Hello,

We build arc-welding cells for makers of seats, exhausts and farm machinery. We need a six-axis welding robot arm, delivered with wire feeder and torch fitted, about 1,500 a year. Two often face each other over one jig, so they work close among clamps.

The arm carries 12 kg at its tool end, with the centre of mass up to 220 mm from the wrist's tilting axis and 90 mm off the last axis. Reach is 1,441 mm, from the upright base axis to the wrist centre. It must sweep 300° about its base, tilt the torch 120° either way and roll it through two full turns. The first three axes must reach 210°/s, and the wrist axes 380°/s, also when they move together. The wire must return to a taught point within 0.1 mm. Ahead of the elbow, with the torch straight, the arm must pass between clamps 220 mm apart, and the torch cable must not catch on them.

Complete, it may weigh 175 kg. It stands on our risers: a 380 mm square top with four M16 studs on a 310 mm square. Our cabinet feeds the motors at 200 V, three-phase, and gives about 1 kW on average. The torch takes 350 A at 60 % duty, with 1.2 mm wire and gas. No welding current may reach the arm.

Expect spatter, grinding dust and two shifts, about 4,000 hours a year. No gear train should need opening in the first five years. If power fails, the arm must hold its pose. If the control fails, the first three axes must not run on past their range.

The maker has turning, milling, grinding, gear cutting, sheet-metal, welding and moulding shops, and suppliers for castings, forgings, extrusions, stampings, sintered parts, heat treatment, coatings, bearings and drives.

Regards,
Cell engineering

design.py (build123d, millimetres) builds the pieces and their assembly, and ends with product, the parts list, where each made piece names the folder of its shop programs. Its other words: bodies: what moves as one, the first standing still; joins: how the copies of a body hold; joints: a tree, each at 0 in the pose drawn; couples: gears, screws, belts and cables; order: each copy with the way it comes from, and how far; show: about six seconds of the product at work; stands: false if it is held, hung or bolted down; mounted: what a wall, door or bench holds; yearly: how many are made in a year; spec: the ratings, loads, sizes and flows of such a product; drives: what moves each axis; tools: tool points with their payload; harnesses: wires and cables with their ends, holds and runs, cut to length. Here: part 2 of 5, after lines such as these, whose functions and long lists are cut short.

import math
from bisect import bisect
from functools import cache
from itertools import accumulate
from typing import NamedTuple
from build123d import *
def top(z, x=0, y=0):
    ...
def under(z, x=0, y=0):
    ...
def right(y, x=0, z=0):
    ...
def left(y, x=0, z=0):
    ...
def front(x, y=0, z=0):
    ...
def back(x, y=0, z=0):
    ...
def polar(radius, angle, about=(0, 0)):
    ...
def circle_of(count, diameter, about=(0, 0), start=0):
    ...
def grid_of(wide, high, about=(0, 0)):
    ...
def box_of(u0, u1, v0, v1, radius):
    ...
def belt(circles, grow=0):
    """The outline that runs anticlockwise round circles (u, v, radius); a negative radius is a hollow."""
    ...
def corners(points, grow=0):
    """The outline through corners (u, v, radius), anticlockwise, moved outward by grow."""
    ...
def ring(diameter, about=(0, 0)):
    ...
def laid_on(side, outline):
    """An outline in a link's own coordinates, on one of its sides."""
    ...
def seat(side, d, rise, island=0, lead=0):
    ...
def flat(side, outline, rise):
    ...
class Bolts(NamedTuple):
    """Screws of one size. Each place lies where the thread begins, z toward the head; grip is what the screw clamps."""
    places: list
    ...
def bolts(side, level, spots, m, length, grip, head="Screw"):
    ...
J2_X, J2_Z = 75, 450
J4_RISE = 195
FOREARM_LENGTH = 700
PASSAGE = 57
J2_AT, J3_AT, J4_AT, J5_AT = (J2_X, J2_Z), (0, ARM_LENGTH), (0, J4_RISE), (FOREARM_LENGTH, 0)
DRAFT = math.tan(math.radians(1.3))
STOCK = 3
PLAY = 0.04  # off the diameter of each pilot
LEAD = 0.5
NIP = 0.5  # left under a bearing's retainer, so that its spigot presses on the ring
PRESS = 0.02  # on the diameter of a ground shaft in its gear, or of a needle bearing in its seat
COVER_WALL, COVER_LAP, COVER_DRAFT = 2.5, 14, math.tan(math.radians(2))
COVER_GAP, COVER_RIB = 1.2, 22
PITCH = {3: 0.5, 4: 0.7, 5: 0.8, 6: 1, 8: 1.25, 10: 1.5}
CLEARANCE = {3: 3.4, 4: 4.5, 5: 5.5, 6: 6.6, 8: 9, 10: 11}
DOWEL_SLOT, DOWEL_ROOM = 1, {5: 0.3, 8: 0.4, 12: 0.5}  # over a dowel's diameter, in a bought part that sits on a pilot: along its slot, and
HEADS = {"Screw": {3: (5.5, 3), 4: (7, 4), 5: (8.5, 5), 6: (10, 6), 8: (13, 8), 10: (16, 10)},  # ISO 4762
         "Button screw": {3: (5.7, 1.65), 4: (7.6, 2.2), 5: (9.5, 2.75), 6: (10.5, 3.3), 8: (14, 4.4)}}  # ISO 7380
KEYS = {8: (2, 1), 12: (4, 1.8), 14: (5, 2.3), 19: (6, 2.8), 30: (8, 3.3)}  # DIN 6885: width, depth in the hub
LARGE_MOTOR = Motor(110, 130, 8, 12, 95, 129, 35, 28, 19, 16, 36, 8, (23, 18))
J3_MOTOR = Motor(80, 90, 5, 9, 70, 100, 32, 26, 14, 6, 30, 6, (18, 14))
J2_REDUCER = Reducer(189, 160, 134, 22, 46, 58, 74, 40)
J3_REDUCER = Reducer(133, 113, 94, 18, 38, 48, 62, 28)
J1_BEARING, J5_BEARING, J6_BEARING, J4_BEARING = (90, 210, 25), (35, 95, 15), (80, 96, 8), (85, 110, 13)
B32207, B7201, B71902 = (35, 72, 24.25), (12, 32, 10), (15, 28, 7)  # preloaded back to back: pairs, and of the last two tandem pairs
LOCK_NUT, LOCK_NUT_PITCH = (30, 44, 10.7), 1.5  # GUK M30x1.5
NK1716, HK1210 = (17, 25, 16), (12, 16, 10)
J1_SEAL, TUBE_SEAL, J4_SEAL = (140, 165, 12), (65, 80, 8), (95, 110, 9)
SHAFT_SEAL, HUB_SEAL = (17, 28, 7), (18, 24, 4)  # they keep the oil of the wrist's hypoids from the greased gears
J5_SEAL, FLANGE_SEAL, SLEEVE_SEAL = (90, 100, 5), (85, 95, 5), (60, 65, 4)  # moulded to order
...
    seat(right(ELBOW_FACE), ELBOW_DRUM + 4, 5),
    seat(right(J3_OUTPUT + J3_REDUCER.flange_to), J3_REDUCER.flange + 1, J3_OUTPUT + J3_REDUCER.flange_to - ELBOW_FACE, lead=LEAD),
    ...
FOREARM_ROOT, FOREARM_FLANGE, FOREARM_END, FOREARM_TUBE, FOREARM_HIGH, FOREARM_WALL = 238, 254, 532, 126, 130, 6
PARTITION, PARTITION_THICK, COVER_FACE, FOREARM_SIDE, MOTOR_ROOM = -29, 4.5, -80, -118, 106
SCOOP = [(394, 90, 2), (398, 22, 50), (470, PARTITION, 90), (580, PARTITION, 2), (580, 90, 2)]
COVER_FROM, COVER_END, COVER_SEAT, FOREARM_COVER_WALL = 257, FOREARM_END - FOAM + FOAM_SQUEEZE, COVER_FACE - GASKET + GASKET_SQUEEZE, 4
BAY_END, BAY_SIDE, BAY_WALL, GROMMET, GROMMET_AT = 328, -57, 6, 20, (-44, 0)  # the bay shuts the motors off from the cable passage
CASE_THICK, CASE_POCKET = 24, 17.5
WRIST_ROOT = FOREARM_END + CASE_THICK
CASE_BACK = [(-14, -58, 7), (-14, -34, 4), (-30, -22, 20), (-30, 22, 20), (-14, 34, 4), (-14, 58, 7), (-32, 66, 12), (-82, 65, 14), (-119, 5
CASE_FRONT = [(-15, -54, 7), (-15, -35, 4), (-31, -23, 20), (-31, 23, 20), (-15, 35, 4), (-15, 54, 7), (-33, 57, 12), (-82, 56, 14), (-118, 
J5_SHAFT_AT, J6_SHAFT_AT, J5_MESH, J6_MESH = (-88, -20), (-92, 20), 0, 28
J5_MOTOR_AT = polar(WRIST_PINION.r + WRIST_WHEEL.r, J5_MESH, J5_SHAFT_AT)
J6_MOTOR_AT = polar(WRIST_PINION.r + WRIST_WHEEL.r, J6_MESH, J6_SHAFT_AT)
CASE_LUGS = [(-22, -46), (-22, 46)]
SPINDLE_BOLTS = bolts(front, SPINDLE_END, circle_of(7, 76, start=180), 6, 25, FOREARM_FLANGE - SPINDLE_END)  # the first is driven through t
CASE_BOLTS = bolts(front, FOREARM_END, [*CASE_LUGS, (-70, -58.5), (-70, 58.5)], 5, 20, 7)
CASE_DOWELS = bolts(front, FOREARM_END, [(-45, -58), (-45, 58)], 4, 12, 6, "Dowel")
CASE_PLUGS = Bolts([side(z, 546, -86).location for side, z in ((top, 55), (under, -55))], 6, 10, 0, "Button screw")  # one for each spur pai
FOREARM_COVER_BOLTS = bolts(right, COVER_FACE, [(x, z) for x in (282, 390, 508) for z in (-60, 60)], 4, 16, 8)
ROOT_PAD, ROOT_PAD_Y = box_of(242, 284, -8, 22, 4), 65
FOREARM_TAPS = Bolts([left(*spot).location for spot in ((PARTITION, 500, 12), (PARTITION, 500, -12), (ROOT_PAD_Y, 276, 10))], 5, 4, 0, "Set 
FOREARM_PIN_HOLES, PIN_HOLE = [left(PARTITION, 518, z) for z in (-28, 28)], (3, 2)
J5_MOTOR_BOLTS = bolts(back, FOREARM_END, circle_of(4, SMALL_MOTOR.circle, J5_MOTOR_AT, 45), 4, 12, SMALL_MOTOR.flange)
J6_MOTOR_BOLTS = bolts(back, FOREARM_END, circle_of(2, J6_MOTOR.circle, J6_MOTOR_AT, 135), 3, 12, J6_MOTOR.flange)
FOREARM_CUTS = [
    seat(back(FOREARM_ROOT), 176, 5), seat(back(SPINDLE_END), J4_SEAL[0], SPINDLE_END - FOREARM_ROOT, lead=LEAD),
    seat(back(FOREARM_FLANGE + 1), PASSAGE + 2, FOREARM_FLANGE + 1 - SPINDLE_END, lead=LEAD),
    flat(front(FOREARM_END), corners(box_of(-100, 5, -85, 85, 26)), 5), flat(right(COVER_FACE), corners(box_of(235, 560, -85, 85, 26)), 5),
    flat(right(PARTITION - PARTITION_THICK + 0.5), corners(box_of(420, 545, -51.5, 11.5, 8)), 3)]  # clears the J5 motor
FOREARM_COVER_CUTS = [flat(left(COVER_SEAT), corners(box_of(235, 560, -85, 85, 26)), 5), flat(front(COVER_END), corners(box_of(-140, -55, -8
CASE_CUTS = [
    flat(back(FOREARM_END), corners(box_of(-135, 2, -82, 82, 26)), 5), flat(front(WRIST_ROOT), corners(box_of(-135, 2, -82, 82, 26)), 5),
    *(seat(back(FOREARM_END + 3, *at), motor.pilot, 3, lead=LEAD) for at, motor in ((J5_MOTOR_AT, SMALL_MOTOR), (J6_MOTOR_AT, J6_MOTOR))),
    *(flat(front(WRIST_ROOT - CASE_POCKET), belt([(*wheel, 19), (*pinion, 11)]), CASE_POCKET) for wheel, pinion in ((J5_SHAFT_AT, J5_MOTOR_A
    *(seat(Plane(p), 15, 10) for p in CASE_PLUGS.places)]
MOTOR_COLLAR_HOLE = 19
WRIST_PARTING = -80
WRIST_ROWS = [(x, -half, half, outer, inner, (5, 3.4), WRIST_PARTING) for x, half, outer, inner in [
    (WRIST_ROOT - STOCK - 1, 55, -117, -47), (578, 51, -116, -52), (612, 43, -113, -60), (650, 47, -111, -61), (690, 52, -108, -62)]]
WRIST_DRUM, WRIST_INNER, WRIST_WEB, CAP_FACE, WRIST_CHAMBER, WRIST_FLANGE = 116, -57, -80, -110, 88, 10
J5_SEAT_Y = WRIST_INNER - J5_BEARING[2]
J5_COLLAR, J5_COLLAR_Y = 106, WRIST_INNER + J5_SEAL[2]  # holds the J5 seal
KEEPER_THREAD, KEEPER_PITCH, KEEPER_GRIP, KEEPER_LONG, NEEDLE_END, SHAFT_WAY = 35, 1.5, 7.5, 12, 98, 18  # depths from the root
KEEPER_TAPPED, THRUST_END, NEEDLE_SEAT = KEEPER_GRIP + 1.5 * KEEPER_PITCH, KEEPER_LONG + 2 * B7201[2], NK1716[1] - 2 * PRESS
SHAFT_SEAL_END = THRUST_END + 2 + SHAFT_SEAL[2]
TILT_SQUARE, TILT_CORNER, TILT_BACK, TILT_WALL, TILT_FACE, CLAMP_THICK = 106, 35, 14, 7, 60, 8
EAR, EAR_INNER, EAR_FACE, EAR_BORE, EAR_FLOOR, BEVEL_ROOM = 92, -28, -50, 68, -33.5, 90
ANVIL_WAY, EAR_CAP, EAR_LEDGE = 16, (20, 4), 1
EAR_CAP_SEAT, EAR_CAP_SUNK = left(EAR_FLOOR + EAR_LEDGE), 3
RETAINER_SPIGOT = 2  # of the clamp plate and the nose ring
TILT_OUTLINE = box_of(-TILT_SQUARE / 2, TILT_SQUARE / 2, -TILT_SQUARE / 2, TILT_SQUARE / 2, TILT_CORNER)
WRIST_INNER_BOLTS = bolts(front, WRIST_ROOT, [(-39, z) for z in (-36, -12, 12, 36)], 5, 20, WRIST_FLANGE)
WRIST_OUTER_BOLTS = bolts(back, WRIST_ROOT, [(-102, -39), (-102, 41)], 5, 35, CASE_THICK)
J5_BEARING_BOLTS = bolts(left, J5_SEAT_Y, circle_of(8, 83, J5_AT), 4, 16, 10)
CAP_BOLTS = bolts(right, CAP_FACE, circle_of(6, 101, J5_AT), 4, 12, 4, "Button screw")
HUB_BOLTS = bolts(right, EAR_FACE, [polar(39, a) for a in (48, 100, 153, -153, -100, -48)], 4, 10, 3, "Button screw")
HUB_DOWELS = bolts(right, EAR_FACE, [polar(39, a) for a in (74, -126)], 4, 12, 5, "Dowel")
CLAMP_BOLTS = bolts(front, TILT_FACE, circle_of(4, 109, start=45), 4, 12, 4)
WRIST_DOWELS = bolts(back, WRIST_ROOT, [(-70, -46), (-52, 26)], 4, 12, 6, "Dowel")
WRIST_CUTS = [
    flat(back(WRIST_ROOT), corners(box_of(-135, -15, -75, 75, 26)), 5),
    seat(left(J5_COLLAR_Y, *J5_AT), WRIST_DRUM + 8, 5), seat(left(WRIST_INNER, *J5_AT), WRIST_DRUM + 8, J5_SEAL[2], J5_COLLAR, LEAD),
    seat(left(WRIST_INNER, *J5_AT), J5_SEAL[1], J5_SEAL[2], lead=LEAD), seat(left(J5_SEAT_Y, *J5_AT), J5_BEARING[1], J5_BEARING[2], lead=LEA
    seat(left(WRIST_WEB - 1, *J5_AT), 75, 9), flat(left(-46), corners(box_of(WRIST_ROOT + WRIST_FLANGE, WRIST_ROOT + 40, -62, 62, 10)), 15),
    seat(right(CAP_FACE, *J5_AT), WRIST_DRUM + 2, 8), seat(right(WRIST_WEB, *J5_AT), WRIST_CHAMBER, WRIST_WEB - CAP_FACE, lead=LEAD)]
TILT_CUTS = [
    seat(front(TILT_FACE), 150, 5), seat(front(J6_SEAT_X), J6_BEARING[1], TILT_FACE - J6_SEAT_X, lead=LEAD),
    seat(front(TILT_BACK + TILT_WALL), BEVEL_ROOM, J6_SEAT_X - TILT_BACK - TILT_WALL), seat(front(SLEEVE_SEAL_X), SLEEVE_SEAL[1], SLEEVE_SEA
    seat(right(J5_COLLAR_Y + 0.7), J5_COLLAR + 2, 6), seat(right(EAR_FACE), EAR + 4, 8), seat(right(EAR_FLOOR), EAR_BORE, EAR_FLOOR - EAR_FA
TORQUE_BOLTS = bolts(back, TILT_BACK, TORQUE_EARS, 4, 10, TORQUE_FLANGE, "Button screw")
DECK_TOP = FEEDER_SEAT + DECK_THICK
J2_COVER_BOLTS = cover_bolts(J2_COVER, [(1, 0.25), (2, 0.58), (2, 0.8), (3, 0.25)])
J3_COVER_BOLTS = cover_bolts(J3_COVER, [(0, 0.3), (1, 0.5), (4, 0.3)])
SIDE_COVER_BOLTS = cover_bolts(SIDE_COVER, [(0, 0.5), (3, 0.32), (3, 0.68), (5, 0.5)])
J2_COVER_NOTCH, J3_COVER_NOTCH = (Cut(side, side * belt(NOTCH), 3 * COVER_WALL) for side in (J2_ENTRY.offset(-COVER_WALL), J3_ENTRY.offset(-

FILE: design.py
GEAR_COVER_CUTS = [flat(left(GEAR_COVER_FACE), belt(GEAR_COVER, 6), 5)]
SHAFT_WAY_LONG, GREASE_WAY_LONG, VENT_WAY = 112, 26, 16

BASE_TAPS = [J1_BEARING_BOLTS, SEAL_RING_BOLTS, PAN_BOLTS, GEAR_PLATE_BOLTS, CARTRIDGE_BOLTS, HOOD_BOLTS, PLATE_BOLTS]
TURRET_TAPS = [J1_RING_BOLTS, J2_CASE_BOLTS, J2_MOTOR_BOLTS, J2_PLUGS, TURRET_SCREW, EYE_BOLTS]
ARM_TAPS, ARM_BACK_TAPS = [J2_OUTPUT_BOLTS, J3_OUTPUT_BOLTS, ARM_PAD_TAPS], [ARM_BRACKET_BOLTS, HUB_BRACKET_BOLTS]
ELBOW_TAPS = [J3_CASE_BOLTS, J3_MOTOR_BOLTS, J3_PLUGS, NOSE_BOLTS, LID_BOLTS, REAR_COVER_BOLTS, DECK_BOLTS, J4_PLUG, NECK_PAD_TAPS, NECK_TAP]

# Cable clips: the bundle that each holds, and its place, z off the face, y along the bundle
CLIP_BAND, CLIP_WIDE = 2, 12


def clip(bundle, side, heading):
    return bundle, side.location * Rot(0, 0, heading - 90)


def clip_ring(bundle):
    return Pos(bundle / 2 + CLIP_BAND + 6, 0, bundle / 2 + CLIP_BAND)


LARGE_CLIP, MEDIUM_CLIP, LINE_CLIP, SMALL_CLIP = 20, 16, 12, 10
CLIP_SIZES = {"Large": LARGE_CLIP, "Medium": MEDIUM_CLIP, "Line": LINE_CLIP, "Small": SMALL_CLIP}
BASE_CLIPS = [clip(bundle, side(z, PLATE_FACE + CLIP_BAR_OUT, y), heading) for bundle, side, z, y, heading in (
    (LARGE_CLIP, under, CLIP_BAR_Z, -38, 0), (MEDIUM_CLIP, under, CLIP_BAR_Z, 66, 180), (LINE_CLIP, top, CLIP_BAR_Z + CLIP_BAR_THICK, 36, 180))]
TURRET_CLIPS = [clip(LARGE_CLIP, left(REAR_WALL_Y[1], -48, 418), -140)]
ELBOW_CLIPS = [clip(MEDIUM_CLIP, right(NECK_Y[0], 168, 80), 28), clip(SMALL_CLIP, back(LID_FACE - LID_THICK, 0, 263), 180)]
FOREARM_CLIPS = [clip(SMALL_CLIP, right(PARTITION - PARTITION_THICK, 382, 24), 0)]
BASE_CLIP_BOLTS, TURRET_CLIP_BOLTS, ELBOW_CLIP_BOLTS, LID_CLIP_BOLTS, FOREARM_CLIP_BOLTS = (
    Bolts([place for _, place in clips], 5, 8, CLIP_BAND, "Button screw") for clips in (BASE_CLIPS, TURRET_CLIPS, ELBOW_CLIPS[:1], ELBOW_CLIPS[1:], FOREARM_CLIPS))
CLIP_SPACER = 19  # lifts the feeder's lines over the welding lead
DECK_STACK_AT = (-32, -28)  # its clips are earthed, and stand clear of the jacket on the feeder's current bar
TURRET_STACK, DECK_STACK = (Bolts([clip(MEDIUM_CLIP, side, heading)[1]], 5, 30, CLIP_SPACER + 2 * CLIP_BAND) for side, heading in ((left(REAR_WALL_Y[1], -74, 350), 38), (top(DECK_TOP, *DECK_STACK_AT), 15)))
STACK_RELIEF = Plane(DECK_STACK.places[0]).offset(-DECK_THICK), 6, 4  # in the elbow housing, for the screw's tip

GEAR_LEAD = 0.3
HOOD_RIGHT, HOOD_SIDE_HIGH = GEAR_FACE + 1, 149
WRIST_PLUGS = bolts(right, CAP_FACE - 9, circle_of(2, 44, J5_AT, -60), 6, 10, 0, "Button screw")  # oil in and out
TILT_FLARE, TILT_PLUG_X, TILT_PLUG_ANGLE, TILT_PLUG_WAY = 1.2, 41, 32, 17
TILT_LEAN, TILT_ROUND_AT = TILT_FLARE / (TILT_FACE + STOCK - TILT_BACK), TILT_SQUARE / 2 - TILT_CORNER
TILT_PLUGS = Bolts([Plane((TILT_PLUG_X, *polar(TILT_CORNER + TILT_LEAN * (TILT_PLUG_X - TILT_BACK), way * TILT_PLUG_ANGLE, (TILT_ROUND_AT, way * TILT_ROUND_AT))),
                          z_dir=(-TILT_LEAN, *polar(1, way * TILT_PLUG_ANGLE))).location for way in (-1, 1)], 6, 10, 0, "Button screw")  # grease in and out of the bevel chamber
GEAR_PLATE_CUTS = [seat(left(GEAR_FACE - 3, *J1_MOTOR_AT), LARGE_MOTOR.pilot, 3, lead=LEAD), seat(CARTRIDGE_SIDE.offset(CARTRIDGE_LEDGE), CARTRIDGE_FLANGE + 1, GEAR_PLATE_THICK - CARTRIDGE_LEDGE),
                   *(seat(left(GEAR_COVER_FACE - 0.5, *spot), d, GEAR_PLATE_THICK + 1) for spot, d in ((J1_SHAFT_AT, CARTRIDGE_SEAT + 0.4), (J1_MOTOR_AT, GEAR_PLATE_HOLE)))]
LID_CUTS = [seat(back(LID_FACE - LID_THICK + TUBE_SEAL[2], *J4_AT), TUBE_SEAL[1], TUBE_SEAL[2], lead=LEAD), seat(back(LID_FACE + 0.5, *J4_AT), 68, LID_THICK),
            seat(back(LID_FACE + 0.5, *CARRIER_AT), CARRIER_SPIGOT, LID_THICK + 0.5, lead=LEAD)]
CARRIER_CUTS = [seat(front(CARRIER_FACE, *CARRIER_AT), 136, CARRIER_END - CARRIER_FACE, CARRIER_SPIGOT - PLAY / 2, LEAD), seat(front(J4_GEAR_X - 3, *J4_AT), CARRIER_WINDOW, CARRIER_END - J4_GEAR_X + 3),
                seat(back(CARRIER_END + 0.5, *J4_MOTOR_AT), HK1210[1] - PRESS, HK1210[2] + 0.5, lead=LEAD),
                seat(back(CARRIER_BACK + 3.5, *J4_MOTOR_AT), GEARBOX_PILOT, 3.5, lead=LEAD), seat(back(STUB_X, *J4_MOTOR_AT), CARRIER_BORE, STUB_X - CARRIER_BACK - 3.5)]
CLAMP_CUTS = [seat(front(TILT_FACE + CLAMP_THICK - FLANGE_SEAL[2]), FLANGE_SEAL[1], FLANGE_SEAL[2], lead=LEAD), seat(front(TILT_FACE - RETAINER_SPIGOT - 0.5), BEVEL_ROOM, CLAMP_THICK),
              seat(back(TILT_FACE + NIP), 160, RETAINER_SPIGOT + NIP, J6_BEARING[1] - PLAY, LEAD)]
PLATE_BACK = PLATE_FACE - PLATE_THICK
MAIN_INSERT, BATTERY_BOX, CELL = (107, 33, 26), (58, 56, 56), (26, 50)
PLATE_CUTOUTS = [box_of(y - wide / 2 - gap, y + wide / 2 + gap, z - high / 2 - 1, z + high / 2 + 1, 2)  # the battery box draws out with its leads and the board
                 for (y, z), (wide, high, _), gap in ((MAIN_SOCKET_AT, MAIN_INSERT, 1), (BATTERY_AT, BATTERY_BOX, 2.5))]
PLATE_THREADS = [(WELD_SOCKET_AT, 24, 1.5), (FEED_SOCKET_AT, 16, 1.5), (GAS_SOCKET_AT, 10, 1), (ENCODER_SOCKET_AT, 25, 1.5)]
EARTH_BOLT = bolts(front, PLATE_FACE, [EARTH_AT], 5, 10, 1)
BATTERY_LID_BOLTS = bolts(back, PLATE_BACK - 4, [(BATTERY_AT[0] + u * 35, BATTERY_AT[1] + u * 18) for u in (-1, 1)], 3, 10, 6.6, "Button screw")
BOARD, BOARD_THICK, BOARD_HOLE, BOARD_HOLES, BOARD_X = (56, 50), 1.6, 3.2, grid_of(46, 40), PLATE_BACK + BATTERY_BOX[2] + 6
BOARD_BOLTS = bolts(front, BOARD_X, [(BATTERY_AT[0] + u, BATTERY_AT[1] + v) for u, v in BOARD_HOLES], 3, 6, BOARD_THICK, "Button screw")


# ---------------------------------------------------------------- Lofted bodies

def section(x, y0, y1, z0, z1, n, mid, slope, side):
    """The outline across X at x: y0 to y1 wide at height mid, z0 to z1 high. n: 2 an ellipse, 3 full, 6 nearly square; (above, below) if they differ. Both halves lean in from mid by slope, the draft."""
    y, half, edges = (y0 + y1) / 2, (y1 - y0) / 2, []
    for high, power in zip((z1 - mid, z0 - mid), n if isinstance(n, tuple) else (n, n)):
        if abs(high) < 1e-6:
            edges.append(Edge.make_line((x, y1, mid), (x, y0, mid)))
            continue
        lean = min(slope * abs(high), 0.6 * half)
        turns = [k * math.pi / 400 for k in range(401)]
        rise = [abs(math.sin(t)) ** (2 / power) if 0 < k < 400 else 0 for k, t in enumerate(turns)]
        fine = [Vector(x, y + (half - lean * r) * math.copysign(abs(math.cos(t)) ** (2 / power), math.cos(t)), mid + high * r) for t, r in zip(turns, rise)]
        run = [0, *accumulate((b - a).length for a, b in zip(fine, fine[1:]))]
        spots = [(bisect(run, s := run[-1] * k / 12) - 1, s) for k in range(1, 12)]
        points = [fine[0], *(fine[i] + (fine[i + 1] - fine[i]) * ((s - run[i]) / (run[i + 1] - run[i])) for i, s in spots), fine[-1]]
        ways = [Vector(0, -lean, way * high).normalized() * (run[-1] / 12) for way in (1, -1)]
        edges.append(Edge.make_spline(points, ways, parameters=list(range(13)), scale=False))
    return Wire([edges[side < 0], Edge.make_line((x, y0, mid), (x, y1, mid))] if side else edges)


def rounded(s, depth, how):
    """Rows that close the end s over depth: a "dome", a barrel about "y" or "z" (which narrows at its tip, for draft), or "flat" with an edge of that radius."""
    x, y0, y1, z0, z1, n, mid = s
    y, out = (y0 + y1) / 2, []
    for f in (0.12, 0.2, 0.3, 0.4, 0.5, 0.6, 0.7, 0.8, 0.87, 0.93, 0.97, 0.99, 1):
        fy, fz = {"dome": (f, f), "y": (1, f), "z": (f, 1 - (1 - f) ** 4 * 1.3), "flat": (1, 1)}[how]
        edge = abs(depth) * (1 - f) * (how == "flat")
        out.append((x + depth * (1 - math.sqrt(1 - f * f)), y + (y0 - y) * fy + edge, y + (y1 - y) * fy - edge, mid + (z0 - mid) * fz + edge, mid + (z1 - mid) * fz - edge, n, mid))
    return out


def even(rows):
    """Rows at even steps, on curves that pass through the given ones and never overshoot them: a loft through uneven sections bulges."""
    flat = [(*r[:5], *(r[5] if isinstance(r[5], tuple) else (r[5], r[5])), r[6]) for r in rows]
    steps = [math.hypot(b[0] - a[0], max(abs(v - u) for u, v in zip(a[1:5], b[1:5]))) for a, b in zip(flat, flat[1:])]
    rates = [[(v - u) / h for u, v in zip(a, b)] for a, b, h in zip(flat, flat[1:], steps)]
    slopes = [rates[0], *([2 * p * q / (p + q) if p * q > 0 else 0 for p, q in zip(a, b)] for a, b in zip(rates, rates[1:])), rates[-1]]
    out, count = [], min(max(round(sum(steps) / 15), 20), 40)
    for i in range(count):
        s, k = i * sum(steps) / (count - 1), 0
        while k < len(steps) - 1 and s > steps[k]:
            s, k = s - steps[k], k + 1
        t, h = s / steps[k], steps[k]
        r = [(1 + 2 * t) * (1 - t) ** 2 * a + t * (1 - t) ** 2 * h * p + t * t * (3 - 2 * t) * b + t * t * (t - 1) * h * q for a, b, p, q in zip(flat[k], flat[k + 1], slopes[k], slopes[k + 1])]
        out.append((*r[:5], (r[5], r[6]), r[7]))
    return out


def laid(rows, wall, start, end, past):
    rows = [(*r[:5], r[5] if len(r) > 5 else 2.5, r[6] if len(r) > 6 else (r[3] + r[4]) / 2) for r in rows]
    if wall:
        slope = lambda k, i: (rows[min(k + 1, len(rows) - 1)][i] - rows[max(k - 1, 0)][i]) / (rows[min(k + 1, len(rows) - 1)][0] - rows[max(k - 1, 0)][0])
        rows = [(r[0], *(r[i] + wall * math.hypot(1, slope(k, i)) * (1 if i % 2 else -1) for i in range(1, 5)), *r[5:]) for k, r in enumerate(rows)]
    for way, how in ((1, start), (-1, end)):
        first, rest = (rows[0], rows[1:]) if way > 0 else (rows[-1], rows[-2::-1])
        first = (first[0] + way * (wall if how else -past * bool(wall)), *first[1:])
        rows = ((rounded(first, way * max(how[0] - wall, 1), how[1]) if how else [first]) + rest)[::way]
    return even(rows)

def body(rows, wall=0.0, start=None, end=None, side=0, past=1.0, draft=1.5, at=Plane.XY):
    """A smooth solid along X through rows (x, y0, y1, z0, z1, n, mid); n and mid may be left off; mid = z0 (a flat bottom) is for solid bodies with square or dome ends only.
    start, end: (depth, "dome", "y", "z" or "flat") closes that end inside the first or last x, round or with an edge radius, and the next row lies further in than depth; None cuts it square and leaves it open.
    With wall: the room inside, which runs past an open end. side: 1 or -1 gives only what lies above or below mid; a room then reaches 1 past it, so that a half shell is the one less the other. at: where X, Y and Z lie."""
    rows = [(*r[:6], r[6] - side * bool(wall)) for r in laid(rows, wall, start, end, past)]
    near = [(rows[max(k - 1, 0)], rows[min(k + 1, len(rows) - 1)]) for k in range(len(rows))]
    steep = [min(math.hypot(1, max(abs(b[1] - a[1]), abs(b[2] - a[2])) / (b[0] - a[0])), 4) for a, b in near]
    return Solid.make_loft([at * section(*r, math.tan(math.radians(draft)) * s, side) for r, s in zip(rows, steep)])


# ---------------------------------------------------------------- Features

UP, DOWN = (Align.CENTER, Align.CENTER, Align.MIN), (Align.CENTER, Align.CENTER, Align.MAX)


def boss(side, d, high, mode=Mode.ADD):
    with Locations(side):
        Cylinder(d / 2, high, align=UP, mode=mode)


def hole(side, d, deep):
    with Locations(side):
        Cylinder(d / 2, deep, align=DOWN, mode=Mode.SUBTRACT)


def pad(side, outline, high, mode=Mode.ADD):
    extrude(Face(laid_on(side, outline)), high, dir=side.z_dir, mode=mode)


def skin(sections, ruled=True):
    """A solid through (side, outline) sections."""
    return Solid.make_loft([laid_on(side, outline) for side, outline in sections], ruled)


def softened(solid, axis, radius, ends=(0, -1)):
    faces = solid.faces().sort_by(axis)
    return solid.fillet(radius, [edge for k in ends for edge in faces[k].edges()])


def blend(builder, radius):
    """A casting's fillet round the feature that was added last."""
    fillet(builder.edges(Select.NEW), radius)


def drawn_y(points, y0, y1, edge=3, parting=0, grow=0):
    """A block from y0 to y1 with draft to both sides of the parting, and rounded ends."""
    levels = sorted({y0, min(max(parting, y0), y1), y1})
    solid = skin([(right(y), corners(points, grow - DRAFT * abs(y - parting))) for y in levels])
    return softened(solid, Axis.Y, edge, [k for k, y in ((0, y0), (-1, y1)) if y != parting]) if edge else solid


def drawn_z(points, high, edge=3, grow=0):
    """A block that stands on the base's parting, with draft."""
    solid = skin([(top(z), corners(points, grow - DRAFT * (z + STOCK))) for z in (-STOCK, high)])
    return softened(solid, Axis.Z, edge, [-1]) if edge else solid


def draft_ends(start, end, parting, along=Plane.XY):
    """Trims the part to a start and an end at the parting, along the x of a plane, and gives both ends draft."""
    far = 400
    ends = [[(x + way * DRAFT * abs(y), parting + y) for y in (way * far, 0, -way * far)] for x, way in ((start, 1), (end, -1))]
    extrude(along * Face(Wire.make_polygon(ends[0] + ends[1])), far, both=True, mode=Mode.INTERSECT)


def broken(profile, lead=LEAD):
    """A lathe profile of (diameter, z), anticlockwise, with its square outer corners chamfered."""
    points, out = [Vector(d / 2, z) for d, z in profile], []
    for k, here in enumerate(points):
        a, b = here - points[k - 1], points[(k + 1) % len(points)] - here
        sharp = lead and here.X and a.cross(b).Z > 0 and abs(a.dot(b)) < 1e-6 and min(a.length, b.length) > 2 * lead
        out += [here - a.normalized() * lead, here + b.normalized() * lead] if sharp else [here]
    return [(2 * p.X, p.Y) for p in out]


def turn(profile, side=Plane.XY, lead=LEAD, mode=Mode.ADD):
    """Revolves a profile of (diameter, z) about the normal of a side."""
    outline = Wire.make_polygon([side.from_local_coords((d / 2, 0, z)) for d, z in broken(profile, lead)])
    revolve(Face(outline), Axis(side.origin, side.z_dir), mode=mode)


def barrel(steps, side=Plane.XY, mode=Mode.ADD):
    turn([(0, steps[0][1]), *steps, (0, steps[-1][1])], side, 0, mode)


def spin(profile, side=Plane.XY, mode=Mode.ADD):
    """Revolves a profile of (diameter, z, radius of the corner) about the normal of a side."""
    points, spans, edges = [Vector(d / 2, 0, z) for d, z, _ in profile], [], []
    for k, (_, _, radius) in enumerate(profile):
        a, b = (points[k] - points[k - 1]).normalized(), (points[(k + 1) % len(points)] - points[k]).normalized()
        reach = radius * math.tan(math.radians(a.get_angle(b) / 2))
        spans.append((points[k] - a * reach, a, points[k] + b * reach))
    for k, (start, way, end) in enumerate(spans):
        edges += [Edge.make_line(spans[k - 1][2], start), *([Edge.make_tangent_arc(start, way, end)] if profile[k][2] else [])]
    revolve(side.location * Face(Wire(edges)), Axis(side.origin, side.z_dir), mode=mode)


def sleeve(bore, outside, z0, z1):
    return [(bore, z0), (outside, z0), (outside, z1), (bore, z1)]


def machine(cuts):
    for cut in cuts:
        r, c = cut.rise, cut.lead
        if cut.island:
            d = 2 * cut.island.edges()[0].radius
            turn([(d, 0), (cut.d, 0), (cut.d, r), (d - 2 * c, r), (d, r - c)], cut.side, 0, Mode.SUBTRACT)
        elif c:
            barrel([(cut.d, 0), (cut.d, r - c), (cut.d + 2 * c, r)], cut.side, Mode.SUBTRACT)
        else:
            extrude(Face(cut.outline), r, dir=cut.side.z_dir, mode=Mode.SUBTRACT)


def tap(*patterns, through=0):
    """Threads at their major diameter; the drill goes two pitches deeper."""
    for b in patterns:
        with Locations(*b.places):
            Cylinder(b.m / 2, through or b.depth, align=DOWN, mode=Mode.SUBTRACT)
            if not through:
                Cylinder((b.m - PITCH[b.m]) / 2, b.depth + 2 * PITCH[b.m], align=DOWN, mode=Mode.SUBTRACT)


def grease_ways(plugs):
    for place in plugs.places:
        hole(Plane(place), plugs.m - PITCH[plugs.m], GREASE_WAY_LONG)


def ream(*patterns):
    for b in patterns:
        with Locations(*[p * Pos(0, 0, b.grip - b.length / 2) for p in b.places]):
            Cylinder(b.m / 2, b.length + 2, mode=Mode.SUBTRACT)


def clock(*patterns):
    """Dowel holes round a pilot on Z. The first is a radial slot, H7 across, which bears without play; the others have room, and bear in a crash."""
    for b in patterns:
        first, *others = (p * Pos(0, 0, b.grip - b.length / 2) for p in b.places)
        slot = belt([(way * DOWEL_SLOT / 2, 0, b.m / 2) for way in (-1, 1)])
        extrude(Face(Plane(first.position, (first.position.X, first.position.Y, 0)) * slot), b.length / 2 + 1, both=True, mode=Mode.SUBTRACT)
        with Locations(*others):
            Cylinder((b.m + DOWEL_ROOM[b.m]) / 2, b.length + 2, mode=Mode.SUBTRACT)


def counterbore(b):
    return math.ceil(2 * HEADS[b.head][b.m][0]) / 2 + 0.5


def clear(*patterns, sink=0):
    """Clearance holes, counterbored from the head's seat upward by sink."""
    for b in patterns:
        with Locations(*[p * Pos(0, 0, b.grip / 2) for p in b.places]):
            Cylinder(CLEARANCE[b.m] / 2, b.grip + 1, mode=Mode.SUBTRACT)
        if sink:
            with Locations(*[p * Pos(0, 0, b.grip) for p in b.places]):
                Cylinder(counterbore(b) / 2, sink, align=UP, mode=Mode.SUBTRACT)


def keyway(shaft, z0, z1):
    wide, deep = KEYS[shaft]
    with Locations((0, 0, z0)):
        Box(shaft / 2 + deep, wide, z1 - z0, align=(Align.MIN, Align.CENTER, Align.MIN), mode=Mode.SUBTRACT)


def key(shaft, z0, z1):
    wide, deep = KEYS[shaft]
    with Locations((shaft / 2 - 1, 0, z0)):
        Box(deep + 0.8, wide - 0.02, z1 - z0, align=(Align.MIN, Align.CENTER, Align.MIN))


def key_floor(size):
    return size[0] / 2 + KEYS[size[0]][1] - 0.3 - size[1]


def half_tooth(gear, roll):
    """Half the angle that a tooth takes where its involute has rolled so far past the pitch circle."""
    return math.degrees((math.pi / 2 - gear.thin / gear.module) / gear.teeth - roll)


def cut_teeth(gear, z):
    """Spur teeth from z upward; one stands on +x."""
    root, tip = gear.r - 1.25 * gear.module, gear.tip / 2 + 0.1
    base = gear.r * math.cos(math.radians(gear.angle))
    start, involute = max(root, base), lambda r: math.tan(math.acos(min(base / r, 1))) - math.acos(min(base / r, 1))
    radii = [root, *(start + (tip - start) * (k / 5) ** 1.5 for k in range(6))]
    with BuildSketch(mode=Mode.PRIVATE) as gap:
        with BuildLine():
            flank = [polar(r, 180 / gear.teeth - half_tooth(gear, involute(r) - involute(gear.r))) for r in radii]
            other = [(x, -y) for x, y in flank]
            Spline(*flank[1:])
            Spline(*other[1:])
            Polyline(flank[-1], (tip + 1, 0), other[-1])
            Polyline(*([flank[1], flank[0], other[0], other[1]] if start > root else [flank[0], other[0]]))
        make_face()
    gaps = [Pos(0, 0, z) * Rot(0, 0, (k + 0.5) * 360 / gear.teeth) * gap.face() for k in range(gear.teeth)]
    extrude(gaps, gear.width, dir=(0, 0, 1), mode=Mode.SUBTRACT)


def on_cone(gear, mate, height, share=1.0):
    """(diameter, z) on a bevel gear's back cone, height above the pitch line; share scales toward the apex at the origin."""
    cone = math.atan2(gear.r, mate.r)
    return 2 * share * (gear.r + height * math.cos(cone)), share * (mate.r - height * math.sin(cone))


def toe(gear, mate):
    return 1 - gear.width / math.hypot(gear.r, mate.r)


def bevel_gap(gear, mate):
    """One flank of a tooth gap from root to tip: a spherical involute, in the plane that touches the back cone at the heel."""
    cone, slant = math.atan2(gear.r, mate.r), math.hypot(gear.r, mate.r)
    base = math.asin(math.sin(cone) * math.cos(math.radians(gear.angle)))
    involute = lambda a: math.acos(math.cos(a) / math.cos(base)) / math.sin(base) - math.acos(math.tan(base) / math.tan(a)) if a > base else 0
    cones = [cone + math.atan((k / 5 - 1.2) * gear.module / slant) for k in range(13)]
    rays = [Vector(*polar(math.sin(a), 180 / gear.teeth - half_tooth(gear, involute(a) - involute(cone))), math.cos(a)) for a in cones]
    flank = [ray * (slant ** 2 / ray.dot(Vector(gear.r, 0, mate.r))) for ray in rays]
    return [Vector(p.X, max(p.Y, gear.root / 2), p.Z) for p in flank]


def cut_bevel_teeth(gear, mate, shares):
    flank, ends = bevel_gap(gear, mate), []
    for share in shares:
        a, b = ([Vector(p.X, way * p.Y, p.Z) * share for p in flank] for way in (1, -1))
        ends.append(Wire([Edge.make_spline(a), Edge.make_line(a[-1], b[-1]), Edge.make_spline(b[::-1]), Edge.make_line(b[0], a[0])]))
    with PolarLocations(0, gear.teeth, 180 / gear.teeth):
        add(Solid.make_loft(ends, True), mode=Mode.SUBTRACT)


# ---------------------------------------------------------------- Castings: the outer form with its stock, the core, the machined piece

def skirt(grow, z0, z1, d):
    """From the base's plan up to a circle."""
    plan = corners(BASE_PLAN, grow - DRAFT * (z0 + STOCK))
    spots = [[edge.position_at(t).normalized() * (d / 2) for t in (0, 0.5, 1)] for edge in plan.order_edges()]
    return skin([(top(-STOCK), corners(BASE_PLAN, grow)), (top(z0), plan), (top(z1), Wire([Edge.make_three_point_arc(*s) for s in spots]))])


@cache
def base_form():
    with BuildPart() as form:
        add(drawn_z(box_of(-FOOT / 2, FOOT / 2, -FOOT / 2, FOOT / 2, FOOT_CORNER), FOOT_HIGH))
        add(skirt(0, SKIRT_FROM, SKIRT_TO + 6, BASE_RING - 16))
        for outline, high in BASE_BLOCKS:
            add(drawn_z(outline, high))
        barrel([(BASE_RING + 4, SKIRT_FROM - 8), (BASE_RING, BASE_TOP + STOCK)])
    return form.part


@cache
def base_core():
    with BuildPart() as core:
        add(skirt(-BASE_WALL, SKIRT_FROM - 5, SKIRT_TO - 14, BASE_RING - 26))
        pad(top(-STOCK), corners(box_of(-200, 200, -200, -102, 2)), BASE_TOP, Mode.SUBTRACT)
        pad(top(-STOCK), corners(box_of(-220, -154, -200, 200, 2)), BASE_TOP, Mode.SUBTRACT)
        pad(top(CHAMBER_UNDER + 2), corners(box_of(-60, 150, -130, -66, 8)), BASE_TOP, Mode.SUBTRACT)
        boss(top(CHAMBER_UNDER - STOCK), CHAMBER + 2 * BASE_WALL, BASE_TOP, Mode.SUBTRACT)
        barrel([(CARTRIDGE_SEAT + 18, 0), (CARTRIDGE_SEAT + 18, CARTRIDGE_SUNK), (CARTRIDGE_SEAT + 2, CARTRIDGE_SUNK + 8), (54, CARTRIDGE_SUNK + 8), (54, 76)], left(GEAR_FACE, *J1_SHAFT_AT), Mode.SUBTRACT)
        boss(under(CHAMBER_UNDER - STOCK), PAN + 7, 25)
        hole(STOP_POST_SEAT, 2 * STOP_POST, STOP_POST_SUNK + 20)
        pad(right(104), corners(MOTOR_NICHE), 250)
        pad(right(GEAR_FACE + 23), corners(FLANGE_RELIEF), 45)
        boss(top(CHAMBER_UNDER - STOCK), PAN + 1, BASE_TOP, Mode.SUBTRACT)
        barrel([(PAN_PILOT - 2 * STOCK, CHAMBER_UNDER - 10), (PAN_PILOT - 2 * STOCK, CHAMBER_FLOOR), (CHAMBER, CHAMBER_FLOOR), (CHAMBER, J1_SEAT_Z + STOCK),
                (J1_BEARING[1] - 2 * STOCK, J1_SEAT_Z + STOCK), (J1_BEARING[1] - 2 * STOCK, BASE_TOP + 40)])
        barrel([(CARTRIDGE_SEAT - 2 * STOCK, -20), (CARTRIDGE_SEAT - 2 * STOCK, CARTRIDGE_SUNK - STOCK), (PINION_COLLAR + 5, CARTRIDGE_SUNK - STOCK), (PINION_COLLAR + 5, 44), (38, 54), (38, 80)],
               left(GEAR_FACE, *J1_SHAFT_AT))
        boss(left(GEAR_FACE, *polar(16, 165, J1_SHAFT_AT)), 42, 50)  # lets the chamber's oil reach the bearings
        boss(left(GEAR_FACE + CARTRIDGE_SUNK - STOCK, *polar(22, 165, J1_SHAFT_AT)), 42, 12)  # leaves no fin between the seat and the chamber
        for place in PAN_BOLTS.places:
            hole(Plane(place), 14, 14)
        pad(back(-140), corners(PLATE_WINDOW), 50)
    return core.part


def make_base():
    with BuildPart() as base:
        add(base_form())
        add(base_core(), mode=Mode.SUBTRACT)
        machine(BASE_CUTS)
        for spot in ANCHORS:
            hole(under(0, *spot), ANCHOR_HOLE, FOOT_HIGH)
        hole(STOP_POST_SEAT, STOP_POST, STOP_POST_SUNK)
        ream(GEAR_DOWELS)
        tap(*BASE_TAPS)
        tap(STOP_POST_SCREW, through=STOP_POST_SCREW.depth)
    return base.part


@cache
def gear_cover_form():
    high = GEAR_COVER_DEEP + GEAR_COVER_WALL
    with BuildPart() as form:
        add(softened(skin([(right(GEAR_COVER_FACE - h), belt(GEAR_COVER, grow)) for h, grow in ((-STOCK, 0.2), (12, -0.4), (high, -13))]), Axis.Y, 6, [0]))
        barrel([(GEAR_COVER_BOSS + 8, high - 1), (GEAR_COVER_BOSS - 6, high + 5)], right(GEAR_COVER_FACE, *J1_SHAFT_AT))
        blend(form, 6)
        barrel([(22, high - 1), (18, high + 5)], right(GEAR_COVER_FACE, *DRAIN_AT))
    return form.part


@cache
def gear_cover_core():
    room = skin([(right(GEAR_COVER_FACE - h), belt(GEAR_COVER, -GEAR_COVER_RIM - grow)) for h, grow in ((-STOCK, -0.2), (GEAR_COVER_DEEP, 1.5))])
    with BuildPart() as core:
        add(softened(room, Axis.Y, 6, [0]))
        barrel([(LOCK_NUT[1] + 7, GEAR_COVER_DEEP), (LOCK_NUT[1] + 5, NUT_ROOM)], right(GEAR_COVER_FACE, *J1_SHAFT_AT))
    return core.part


def make_gear_cover():
    with BuildPart() as cover:
        add(gear_cover_form())
        add(gear_cover_core(), mode=Mode.SUBTRACT)
        machine(GEAR_COVER_CUTS)
        clear(GEAR_COVER_BOLTS, sink=20)
        tap(J1_PLUGS)
    return cover.part


def cover_body(cover, grow):
    levels = [(cover.rim_y, cover.rim, grow), (cover.skirt_y, cover.rim, grow - COVER_DRAFT * (cover.skirt_y - cover.rim_y)), (cover.crown_y + grow, cover.crown, grow)]
    return softened(skin([(right(y), corners(outline, g)) for y, outline, g in levels]), Axis.Y, cover.edge + grow, [-1])


def cover_lip(cover, screws, y0, y1):
    """The spigot on a casting that a cover slips over. The cover bears only on a rib under each screw, where its skirt gives."""
    levels = sorted({y0, 0, y1})
    full, slim = (skin([(right(y), corners(cover.rim, -gap - COVER_DRAFT * (abs(y) - cover.rim_y))) for y in levels]) for gap in (PLAY, COVER_GAP))
    ribs = [skin([(right(y), ring(COVER_RIB - 2 * COVER_DRAFT * abs(y), (p.position.X, p.position.Z))) for y in levels]) for p in screws.places]
    return slim + [full & rib for rib in ribs]


@cache
def turret_form():
    with BuildPart() as form:
        low = J1_TOP - HUB_PILOT - STOCK
        barrel([(TURRET_NECK + 2 * STOCK, low - 1), (TURRET_NECK + 2 * STOCK, HUB_FROM - 2 * STOCK), (HUB, HUB_FROM - STOCK), (HUB, HUB_TO - 6), (HUB - 16, HUB_TO + 2)])
        draft_ends(low, HUB_TO + 0.5, 0, Plane.ZY)
        barrel([(SHOULDER, 0), (SHOULDER - 4, STOCK - SHOULDER_FACE)], right(0, *J2_AT))
        add(drawn_y(PEDESTAL, SHOULDER_FACE - STOCK + 1, 0, 0))
        add(drawn_y(REAR_WALL, REAR_WALL_Y[0], 0, 5))
        add(cover_lip(J2_COVER, J2_COVER_BOLTS, -12, J2_MOTOR_FACE + STOCK))
        for outline, y0, y1 in TURRET_BLOCKS:
            add(drawn_y(outline, y0, y1))
        z0, z1 = LUG_BUTTRESS_Z
        add(skin([(right(y), corners(box_of(x, -70, z0 + DRAFT * abs(y), z1 - DRAFT * abs(y), 3))) for y, x in sorted({(way * y, x) for y, x in LUG_BUTTRESS for way in (-1, 1)})]))
    return form.part


@cache
def turret_core():
    floor, mouth = CABLE_WAY[0][1], PASSAGE + 2 * TRUMPET + 2
    with BuildPart() as core:
        spin([(0, J1_TOP - 50, 0), (PASSAGE, J1_TOP - 50, 0), (PASSAGE, floor + 0.5, TRUMPET), (mouth, floor + 0.5, 0), (mouth, floor + 5, 0), (0, floor + 5, 0)])
        block(-HUB, CABLE_WAY[1][0] + 3, REAR_WALL_Y[1], HUB, 0, J2_Z, Mode.INTERSECT)
        pad(left(REAR_WALL_Y[1]), corners(CABLE_WAY), -REAR_WALL_Y[1])
        add(drawn_y(*TURRET_BLOCKS[3], grow=0.5), mode=Mode.SUBTRACT)
        add(cover_lip(J2_COVER, J2_COVER_BOLTS, -12, J2_MOTOR_FACE + STOCK), mode=Mode.SUBTRACT)
    return core.part


def reducer_core(reducer, motor, output, at):
    """The room of a reducer and the pilot of its motor, less their stock."""
    floor, end = reducer.flange_to - STOCK, reducer.length + 3
    with BuildPart() as core:
        barrel([(reducer.flange - 5, -30), (reducer.flange - 5, floor), (reducer.output + 8, floor), (reducer.output + 8, end),
                (motor.pilot - 2 * STOCK, end), (motor.pilot - 2 * STOCK, end + 60)], left(output, *at))
    return core.part


def make_turret():
    with BuildPart() as turret:
        add(turret_form())
        add(turret_core(), mode=Mode.SUBTRACT)
        add(reducer_core(J2_REDUCER, LARGE_MOTOR, J2_OUTPUT, J2_AT), mode=Mode.SUBTRACT)
        machine(TURRET_CUTS)
        tap(*TURRET_TAPS, TURRET_CLIP_BOLTS, TURRET_STACK, J2_COVER_BOLTS)
        grease_ways(J2_PLUGS)
        ream(J1_RING_DOWELS)
    return turret.part


def arm_scoop(grow):
    """The hollow in the outer side of the shoulder end."""
    return skin([(right(y), belt(ARM_SCOOP, g + grow)) for y, g in ((ARM_SCOOP_FLOOR + grow, 0), (ARM_SCOOP_FLOOR - 40, 16))])


def stop_lug(about, radius, angle, way, root, y):
    """A lug on the lower arm that meets a buffer squarely. The buffer stands at radius and angle, and comes anticlockwise if way is 1."""
    face, outer = BUFFER[1] / 2, radius + LUG_HALF
    outline = [(*polar(way * v, angle + 90, polar(u, angle, about)), 3) for u, v in ((root, face), (outer, face), (outer, face + LUG_BACK), (root, face + LUG_BACK))]
    return drawn_y(outline[::way], ARM_PARTING, y, 1.5, ARM_PARTING, DRAFT * (y - BUFFER[2] - ARM_PARTING))


@cache
def lower_arm_form():
    with BuildPart() as form:
        add(body(ARM_ROWS, start=(ARM_ROWS[0][2], "z"), at=ARM_PLANE))
        barrel(ARM_HUB[::-1], left(0))
        barrel(ARM_HEAD[::-1], left(0, *J3_AT))
        barrel([(CORE_HOLE + 24, ARM_PAD_Y - 8), (CORE_HOLE + 14, ARM_PAD_Y)], left(0, *CORE_HOLE_AT))
        blend(form, 3)
        for spot in ARM_PADS:
            barrel([(28, ARM_PAD_Y - 10), (22, ARM_PAD_Y)], left(0, *spot))
            blend(form, 3)
        for place in ARM_BOSSES:
            barrel([(24, -18), (17, 0)], Plane(place))
        for outline in ARM_PANELS:
            add(skin([(left(ARM_PANEL_Y - low), corners(outline, low / 2)) for low in (4, 0)]))
        for lug in STOP_LUGS:
            add(stop_lug(*lug))
        add(arm_scoop(0), mode=Mode.SUBTRACT)
    return form.part


@cache
def lower_arm_core():
    with BuildPart() as core:
        add(body(ARM_ROWS, ARM_WALL, start=(ARM_ROWS[0][2], "z"), past=0, at=ARM_PLANE))
        add(arm_scoop(ARM_WALL), mode=Mode.SUBTRACT)
        barrel([(96, -152), (118, -142), (118, -94), (96, -72)], left(0, *J3_AT))
        barrel([(104, J2_OUTPUT - 30), (164, J2_OUTPUT - 22), (176, J2_OUTPUT)], left(0), Mode.SUBTRACT)
        for spot in ARM_PADS:
            barrel([(18, ARM_PAD_Y - 19), (24, ARM_PAD_Y)], left(0, *spot), Mode.SUBTRACT)
        for spot, d in (((0, 0), 50), (J3_AT, 34), (CORE_HOLE_AT, CORE_HOLE - 2 * STOCK)):
            boss(left(-125, *spot), d, 115)
    return core.part


def make_lower_arm():
    with BuildPart() as arm:
        add(lower_arm_form())
        add(lower_arm_core(), mode=Mode.SUBTRACT)
        machine(ARM_CUTS)
        tap(*ARM_TAPS, *ARM_BACK_TAPS)
        ream(J2_DOWELS, J3_DOWELS)
    return arm.part


def cone_section(radius, ridge_top, ridge, lobe):
    return belt([(*J4_MOTOR_AT, lobe), (0.5, J4_RISE, radius), (0, ridge_top - ridge, ridge), (*J4_AT, radius)])


@cache
def elbow_form():
    with BuildPart() as form:
        add(skin([(front(x), cone_section(*row)) for x, *row in CONE_ROWS], ruled=False))
        draft_ends(0, CONE_NOSE + STOCK, 0)
        add(drawn_y(NECK, *NECK_Y, 6))
        barrel([(ELBOW_DRUM - 2, ELBOW_FACE - STOCK), (ELBOW_DRUM, 0), (ELBOW_DRUM - 1, 16), (ELBOW_DRUM - 10, 21)], left(0))
        add(drawn_y(FEEDER_PAD, -38, 23))
        add(cover_lip(J3_COVER, J3_COVER_BOLTS, -8, J3_MOTOR_FACE + STOCK))
        add(cover_lip(SIDE_COVER, SIDE_COVER_BOLTS, 0, SIDE_COVER.rim_y + COVER_LAP))
        spots = [(p.position.X, p.position.Z, 12) for p in NECK_PAD_TAPS.places]
        add(skin([(right(NECK_Y[0] + 6), belt(spots, 2)), (right(NECK_Y[0] - 4), belt(spots, -2))]))
        blend(form, 3)
        barrel([(32, -7), (13, 0)], Plane(NOSE_PLUG.places[0]))
    return form.part

@cache
def elbow_core():
    with BuildPart() as core:
        pad(left(NECK_Y[0] + 14), corners(SIDE_COVER.rim, -8), 160)
        pad(front(LID_FACE - STOCK), belt(GEAR_LID, -1), 110, Mode.SUBTRACT)
        pad(back(LID_FACE - STOCK), belt(GEAR_LID, 2), 70)
        boss(back(CARRIER_END + 3, *J4_MOTOR_AT), 2 * GEAR_ROOM[1][2] - 1, 10)
        boss(back(CARRIER_END + 3, *J4_AT), CARRIER_WINDOW - 4, 10, Mode.SUBTRACT)
        pad(back(GEAR_FLOOR), belt(GEAR_ROOM), 40)
        pad(back(LID_FACE - 6), belt([(0, 256, 24), (0, 296, 20)]), 67)
        pad(left(-22), corners(GREASE_ROOM), 44)
        boss(front(LID_FACE, *J4_AT), J4_BEARING[1] - 8, 125)
        boss(front(170, *HARNESS_IN), HARNESS_HOLE, 40)
        boss(back(110, *HARNESS_OUT), HARNESS_HOLE, 30)
    return core.part


def make_elbow_housing():
    with BuildPart() as elbow:
        add(elbow_form())
        add(elbow_core(), mode=Mode.SUBTRACT)
        add(reducer_core(J3_REDUCER, J3_MOTOR, J3_OUTPUT, (0, 0)), mode=Mode.SUBTRACT)
        machine(ELBOW_CUTS)
        hole(*STACK_RELIEF)
        tap(*ELBOW_TAPS, ELBOW_CLIP_BOLTS, J3_COVER_BOLTS, SIDE_COVER_BOLTS, GUARD_BOLTS, NECK_SIDE_TAPS, NOSE_PLUG)
        hole(PAD_PLUG_SEAT, PAD_PLUG, PAD_PLUG_DEEP)
        tap(J4_VENT, through=VENT_WAY)
        grease_ways(J3_PLUGS)
        ream(LID_DOWELS)
    return elbow.part


def forearm_section(y_end, corner):
    """Round about the cable passage, widest at the partition, square toward the cover."""
    half = FOREARM_HIGH / 2
    end = half - DRAFT * (PARTITION - y_end) - corner
    return belt([(0, 0, FOREARM_TUBE / 2), (PARTITION, half - 36, 36), (y_end + corner, end, corner), (y_end + corner, -end, corner), (PARTITION, 36 - half, 36)])


@cache
def forearm_form():
    with BuildPart() as form:
        root, full = forearm_section(-64, 28), forearm_section(COVER_FACE - STOCK, 2)
        add(skin([(front(FOREARM_ROOT - 2 * STOCK), root), (front(FOREARM_ROOT + 6), root), (front(COVER_FROM), full), (front(FOREARM_END + 2 * STOCK), full)]))
        pad(top(-FOREARM_HIGH), corners(SCOOP), 2 * FOREARM_HIGH, Mode.SUBTRACT)
        for y, z in CASE_LUGS:
            add(drawn_y(box_of(FOREARM_END - 24, FOREARM_END + 3 * STOCK, z - 9, z + 9, 4), PARTITION, y + 8, parting=PARTITION))
        add(drawn_y(ROOT_PAD, ROOT_PAD_Y - 12, ROOT_PAD_Y, 1.5, ROOT_PAD_Y - 12))
        draft_ends(FOREARM_ROOT - STOCK, FOREARM_END + STOCK, PARTITION)
    return form.part


@cache
def forearm_core():
    with BuildPart() as core:
        boss(front(FOREARM_FLANGE), FOREARM_TUBE - 2 * FOREARM_WALL, FOREARM_END - 28 - FOREARM_FLANGE)
        split(bisect_by=left(PARTITION))
        for place in FOREARM_CLIP_BOLTS.places:
            barrel([(11, -PARTITION_THICK - 4), (19, -PARTITION_THICK)], Plane(place), Mode.SUBTRACT)  # keeps the screw's tip from the torch cable
        half = MOTOR_ROOM / 2
        pad(front(COVER_FROM + 10), corners(box_of(FOREARM_SIDE, PARTITION - PARTITION_THICK, -half, half, 3)), 300)
        block(FOREARM_FLANGE, BAY_END + BAY_WALL, BAY_SIDE - BAY_WALL, PARTITION, -FOREARM_HIGH, FOREARM_HIGH, Mode.SUBTRACT)
        pad(front(FOREARM_FLANGE), corners(box_of(BAY_SIDE, -10, -48, 48, 8)), BAY_END - FOREARM_FLANGE)
        boss(front(BAY_END, *GROMMET_AT), GROMMET, BAY_WALL)
    return core.part


def make_forearm():
    with BuildPart() as forearm:
        add(forearm_form())
        add(forearm_core(), mode=Mode.SUBTRACT)
        machine(FOREARM_CUTS)
        clear(SPINDLE_BOLTS)
        tap(CASE_BOLTS, FOREARM_COVER_BOLTS, FOREARM_TAPS, FOREARM_CLIP_BOLTS)
        ream(CASE_DOWELS)
        for side in FOREARM_PIN_HOLES:
            hole(side, *PIN_HOLE)
    return forearm.part


@cache
def forearm_cover_form():
    half, end = FOREARM_HIGH / 2 - 1, COVER_END + STOCK + 1.2
    outer = [(COVER_SEAT + STOCK, COVER_FROM, end, half, 3), (COVER_FACE - 9, COVER_FROM + 2, end - 0.4, half - 1, 4), (FOREARM_SIDE, COVER_FROM + 26, end - 1.2, half - 13, 9)]
    return softened(skin([(right(y), corners([(x0, -h, r), (x1, -h, 4), (x1, h, 4), (x0, h, r)])) for y, x0, x1, h, r in outer]), Axis.Y, 3, [0])


@cache
def forearm_cover_core():
    half, end = MOTOR_ROOM / 2, FOREARM_END + 20
    inner = [(COVER_SEAT + STOCK, COVER_FROM + 10, end, half + 1), (COVER_FACE - 17, COVER_FROM + 15, end - 2, half), (FOREARM_SIDE + FOREARM_COVER_WALL, COVER_FROM + 30, end - 4, half - 7.5)]
    return softened(skin([(right(y), corners(box_of(x0, x1, -h, h, 6))) for y, x0, x1, h in inner]), Axis.Y, 3, [0])


def make_forearm_cover():
    with BuildPart() as cover:
        add(forearm_cover_form())
        add(forearm_cover_core(), mode=Mode.SUBTRACT)
        machine(FOREARM_COVER_CUTS)
        clear(FOREARM_COVER_BOLTS, sink=30)
    return cover.part


@cache
def gear_case_form():
    with BuildPart() as form:
        add(skin([(front(FOREARM_END - STOCK), corners(CASE_BACK)), (front(WRIST_ROOT + STOCK), corners(CASE_FRONT))]))
    return form.part


def make_gear_case():
    with BuildPart() as case:
        add(gear_case_form())
        machine(CASE_CUTS)
        for spot in (J5_MOTOR_AT, J6_MOTOR_AT):
            hole(back(FOREARM_END, *spot), MOTOR_COLLAR_HOLE, CASE_THICK - CASE_POCKET)
        clear(CASE_BOLTS, sink=CASE_THICK)
        clear(WRIST_OUTER_BOLTS)
        ream(WRIST_DOWELS, CASE_DOWELS)
        tap(J5_MOTOR_BOLTS, J6_MOTOR_BOLTS, WRIST_INNER_BOLTS, CASE_PLUGS)
        grease_ways(CASE_PLUGS)
    return case.part


@cache
def wrist_housing_form():
    with BuildPart() as form:
        pad(front(WRIST_ROWS[0][0]), corners([(-74, -50, 2), (-32, -48, 8), (-32, 48, 8), (-74, 50, 2)]), 2 * WRIST_FLANGE)
        draft_ends(0, WRIST_ROOT + WRIST_FLANGE + STOCK, WRIST_PARTING)
        add(body(WRIST_ROWS, at=left(0)))
        barrel([(WRIST_DRUM - 2, CAP_FACE - STOCK), (WRIST_DRUM, WRIST_PARTING), (WRIST_DRUM - 2, J5_COLLAR_Y + STOCK)], left(0, *J5_AT))
        blend(form, 8)
        draft_ends(WRIST_ROOT - STOCK, FOREARM_LENGTH + WRIST_DRUM, WRIST_PARTING)
        outer, inner = WRIST_CHAMBER - 2 * STOCK, J5_BEARING[1] - 2 * STOCK
        barrel([(outer + 1, CAP_FACE - STOCK), (outer - 1, WRIST_WEB - 2 * STOCK), (70, WRIST_WEB - STOCK), (69, WRIST_PARTING), (70, J5_SEAT_Y + STOCK),
                (inner - 1, J5_SEAT_Y + 2 * STOCK), (inner + 1, J5_COLLAR_Y + STOCK)], left(0, *J5_AT), Mode.SUBTRACT)
    return form.part


def make_wrist_housing():
    with BuildPart() as housing:
        add(wrist_housing_form())
        machine(WRIST_CUTS)
        for spot in (J5_SHAFT_AT, J6_SHAFT_AT):
            for d, deep in ((KEEPER_THREAD, KEEPER_TAPPED), (KEEPER_THREAD - KEEPER_PITCH, KEEPER_LONG), (B7201[1], THRUST_END), (SHAFT_SEAL[1], SHAFT_SEAL_END),
                            (NK1716[1] + 1, NEEDLE_END - NK1716[2]), (NEEDLE_SEAT, NEEDLE_END), (SHAFT_WAY, SHAFT_WAY_LONG)):
                hole(back(WRIST_ROOT, *spot), d, deep)
        clear(WRIST_INNER_BOLTS)
        ream(WRIST_DOWELS)
        tap(WRIST_OUTER_BOLTS, J5_BEARING_BOLTS, CAP_BOLTS)
    return housing.part


@cache
def tilting_body_form():
    face, tail = TILT_FACE + STOCK, -EAR / 2 - 2
    lean = DRAFT * (face - tail)
    with BuildPart() as form:
        pad(right(0), belt([(0, 0, EAR / 2), (face + 4, -44, 4), (face + 4, 44, 4)]), TILT_SQUARE)
        pad(top(-EAR), Wire.make_polygon([(tail, EAR_FACE - 4 + lean), (face, EAR_FACE - 4), (face, EAR_INNER), (tail, EAR_INNER - lean)]), 2 * EAR, Mode.INTERSECT)
        add(softened(skin([(front(face), corners(TILT_OUTLINE, TILT_FLARE)), (front(TILT_BACK), corners(TILT_OUTLINE))]), Axis.X, 5, [0]))
    return form.part


@cache
def tilting_body_core():
    with BuildPart() as core:
        barrel([(SLEEVE_SEAL[0] - 7, TILT_BACK), (SLEEVE_SEAL[0] - 6, TILT_BACK + 10), (BEVEL_ROOM - 14, TILT_BACK + 10), (BEVEL_ROOM - 8, TILT_BACK + 13), (BEVEL_ROOM - 5, TILT_FACE + STOCK)], front(0))
    return core.part


def make_tilting_body():
    with BuildPart() as tilt:
        add(tilting_body_form())
        add(tilting_body_core(), mode=Mode.SUBTRACT)
        machine(TILT_CUTS)
        hole(EAR_CAP_SEAT, ANVIL_WAY, EAR_LEDGE)
        barrel([(EAR_CAP[0], 0), (EAR_CAP[0], EAR_CAP_SUNK - LEAD), (EAR_CAP[0] + 4 * LEAD, EAR_CAP_SUNK + LEAD)], EAR_CAP_SEAT, Mode.SUBTRACT)
        tap(HUB_BOLTS, CLAMP_BOLTS)
        tap(TORQUE_BOLTS, through=TILT_WALL)
        tap(TILT_PLUGS, through=TILT_PLUG_WAY)
        ream(HUB_DOWELS)
    return tilt.part


# ---------------------------------------------------------------- Plastic covers

def cover_shell(cover):
    with BuildPart() as shell:
        add(cover_body(cover, COVER_WALL))
        add(cover_body(cover, 0), mode=Mode.SUBTRACT)
    return shell.part


def make_j2_cover():
    with BuildPart() as cover:
        add(cover_shell(J2_COVER))
        clear(J2_COVER_BOLTS)
        machine([J2_COVER_NOTCH])
    return cover.part


def make_j3_cover():
    with BuildPart() as cover:
        add(cover_shell(J3_COVER))
        clear(J3_COVER_BOLTS)
        machine([J3_COVER_NOTCH])
    return cover.part


def make_side_cover():
    with BuildPart() as cover:
        add(cover_shell(SIDE_COVER))
        clear(SIDE_COVER_BOLTS)
    return cover.part


# ---------------------------------------------------------------- Moulded cable guides

def liner_bore():
    """From the bell mouth to the far end; it is narrowest where the two cores meet."""
    bore, end = LINER - 2 * LINER_WALL, LINER_LONG + LINER_NOSE
    return [(bore + 2 * LINER_BELL + 1, -LINER_BELL, 0), (bore, -LINER_BELL, LINER_BELL), (bore - TUBE_DRAFT * (end + LINER_BELL), (end - LINER_BELL) / 2, 0), (bore, end, 1), (LINER - 0.4, end, 0)]


@cache
def make_cable_liner():
    rim, catch, tip, end, half = liner_bore()[0][0], LINER_LONG + 0.2, LINER_LONG + 5, LINER_LONG + LINER_NOSE, (TONGUE[0] + SLIT) / 2
    slits = [(-half, tip - TONGUE[1]), (-half, tip), (half, tip), (half, tip - TONGUE[1])]
    with BuildPart() as liner:
        spin([(LINER - 1, catch, 0), (LINER + 2 * BARB, catch, 0), (LINER + 2 * BARB, catch + 0.6, 0), (LINER - 1, tip, 0)])
        Box(2 * LINER, 2 * half, 3 * end, mode=Mode.INTERSECT)
        spin([(rim, 2 - LINER_BELL, 0), (PASSAGE + 3, -3.5, 2), (PASSAGE + 3, -0.2, 0), (LINER, 0.1, 0), (LINER, end - 2, 0), *liner_bore()[::-1]])
        for ends in zip(slits, slits[1:]):
            pad(front(-LINER), belt([(*spot, SLIT / 2) for spot in ends]), 2 * LINER, Mode.SUBTRACT)
    return liner.part


def about_axis(profile):
    return [(0, profile[0][1], 0), *profile, (0, profile[-1][1], 0)]


def eared_flange(x, about, d, ears, thick):
    boss(back(x, *about), d, thick)
    for ear in ears:
        pad(back(x), belt([(*about, d / 3), (*ear, 6)]), thick)
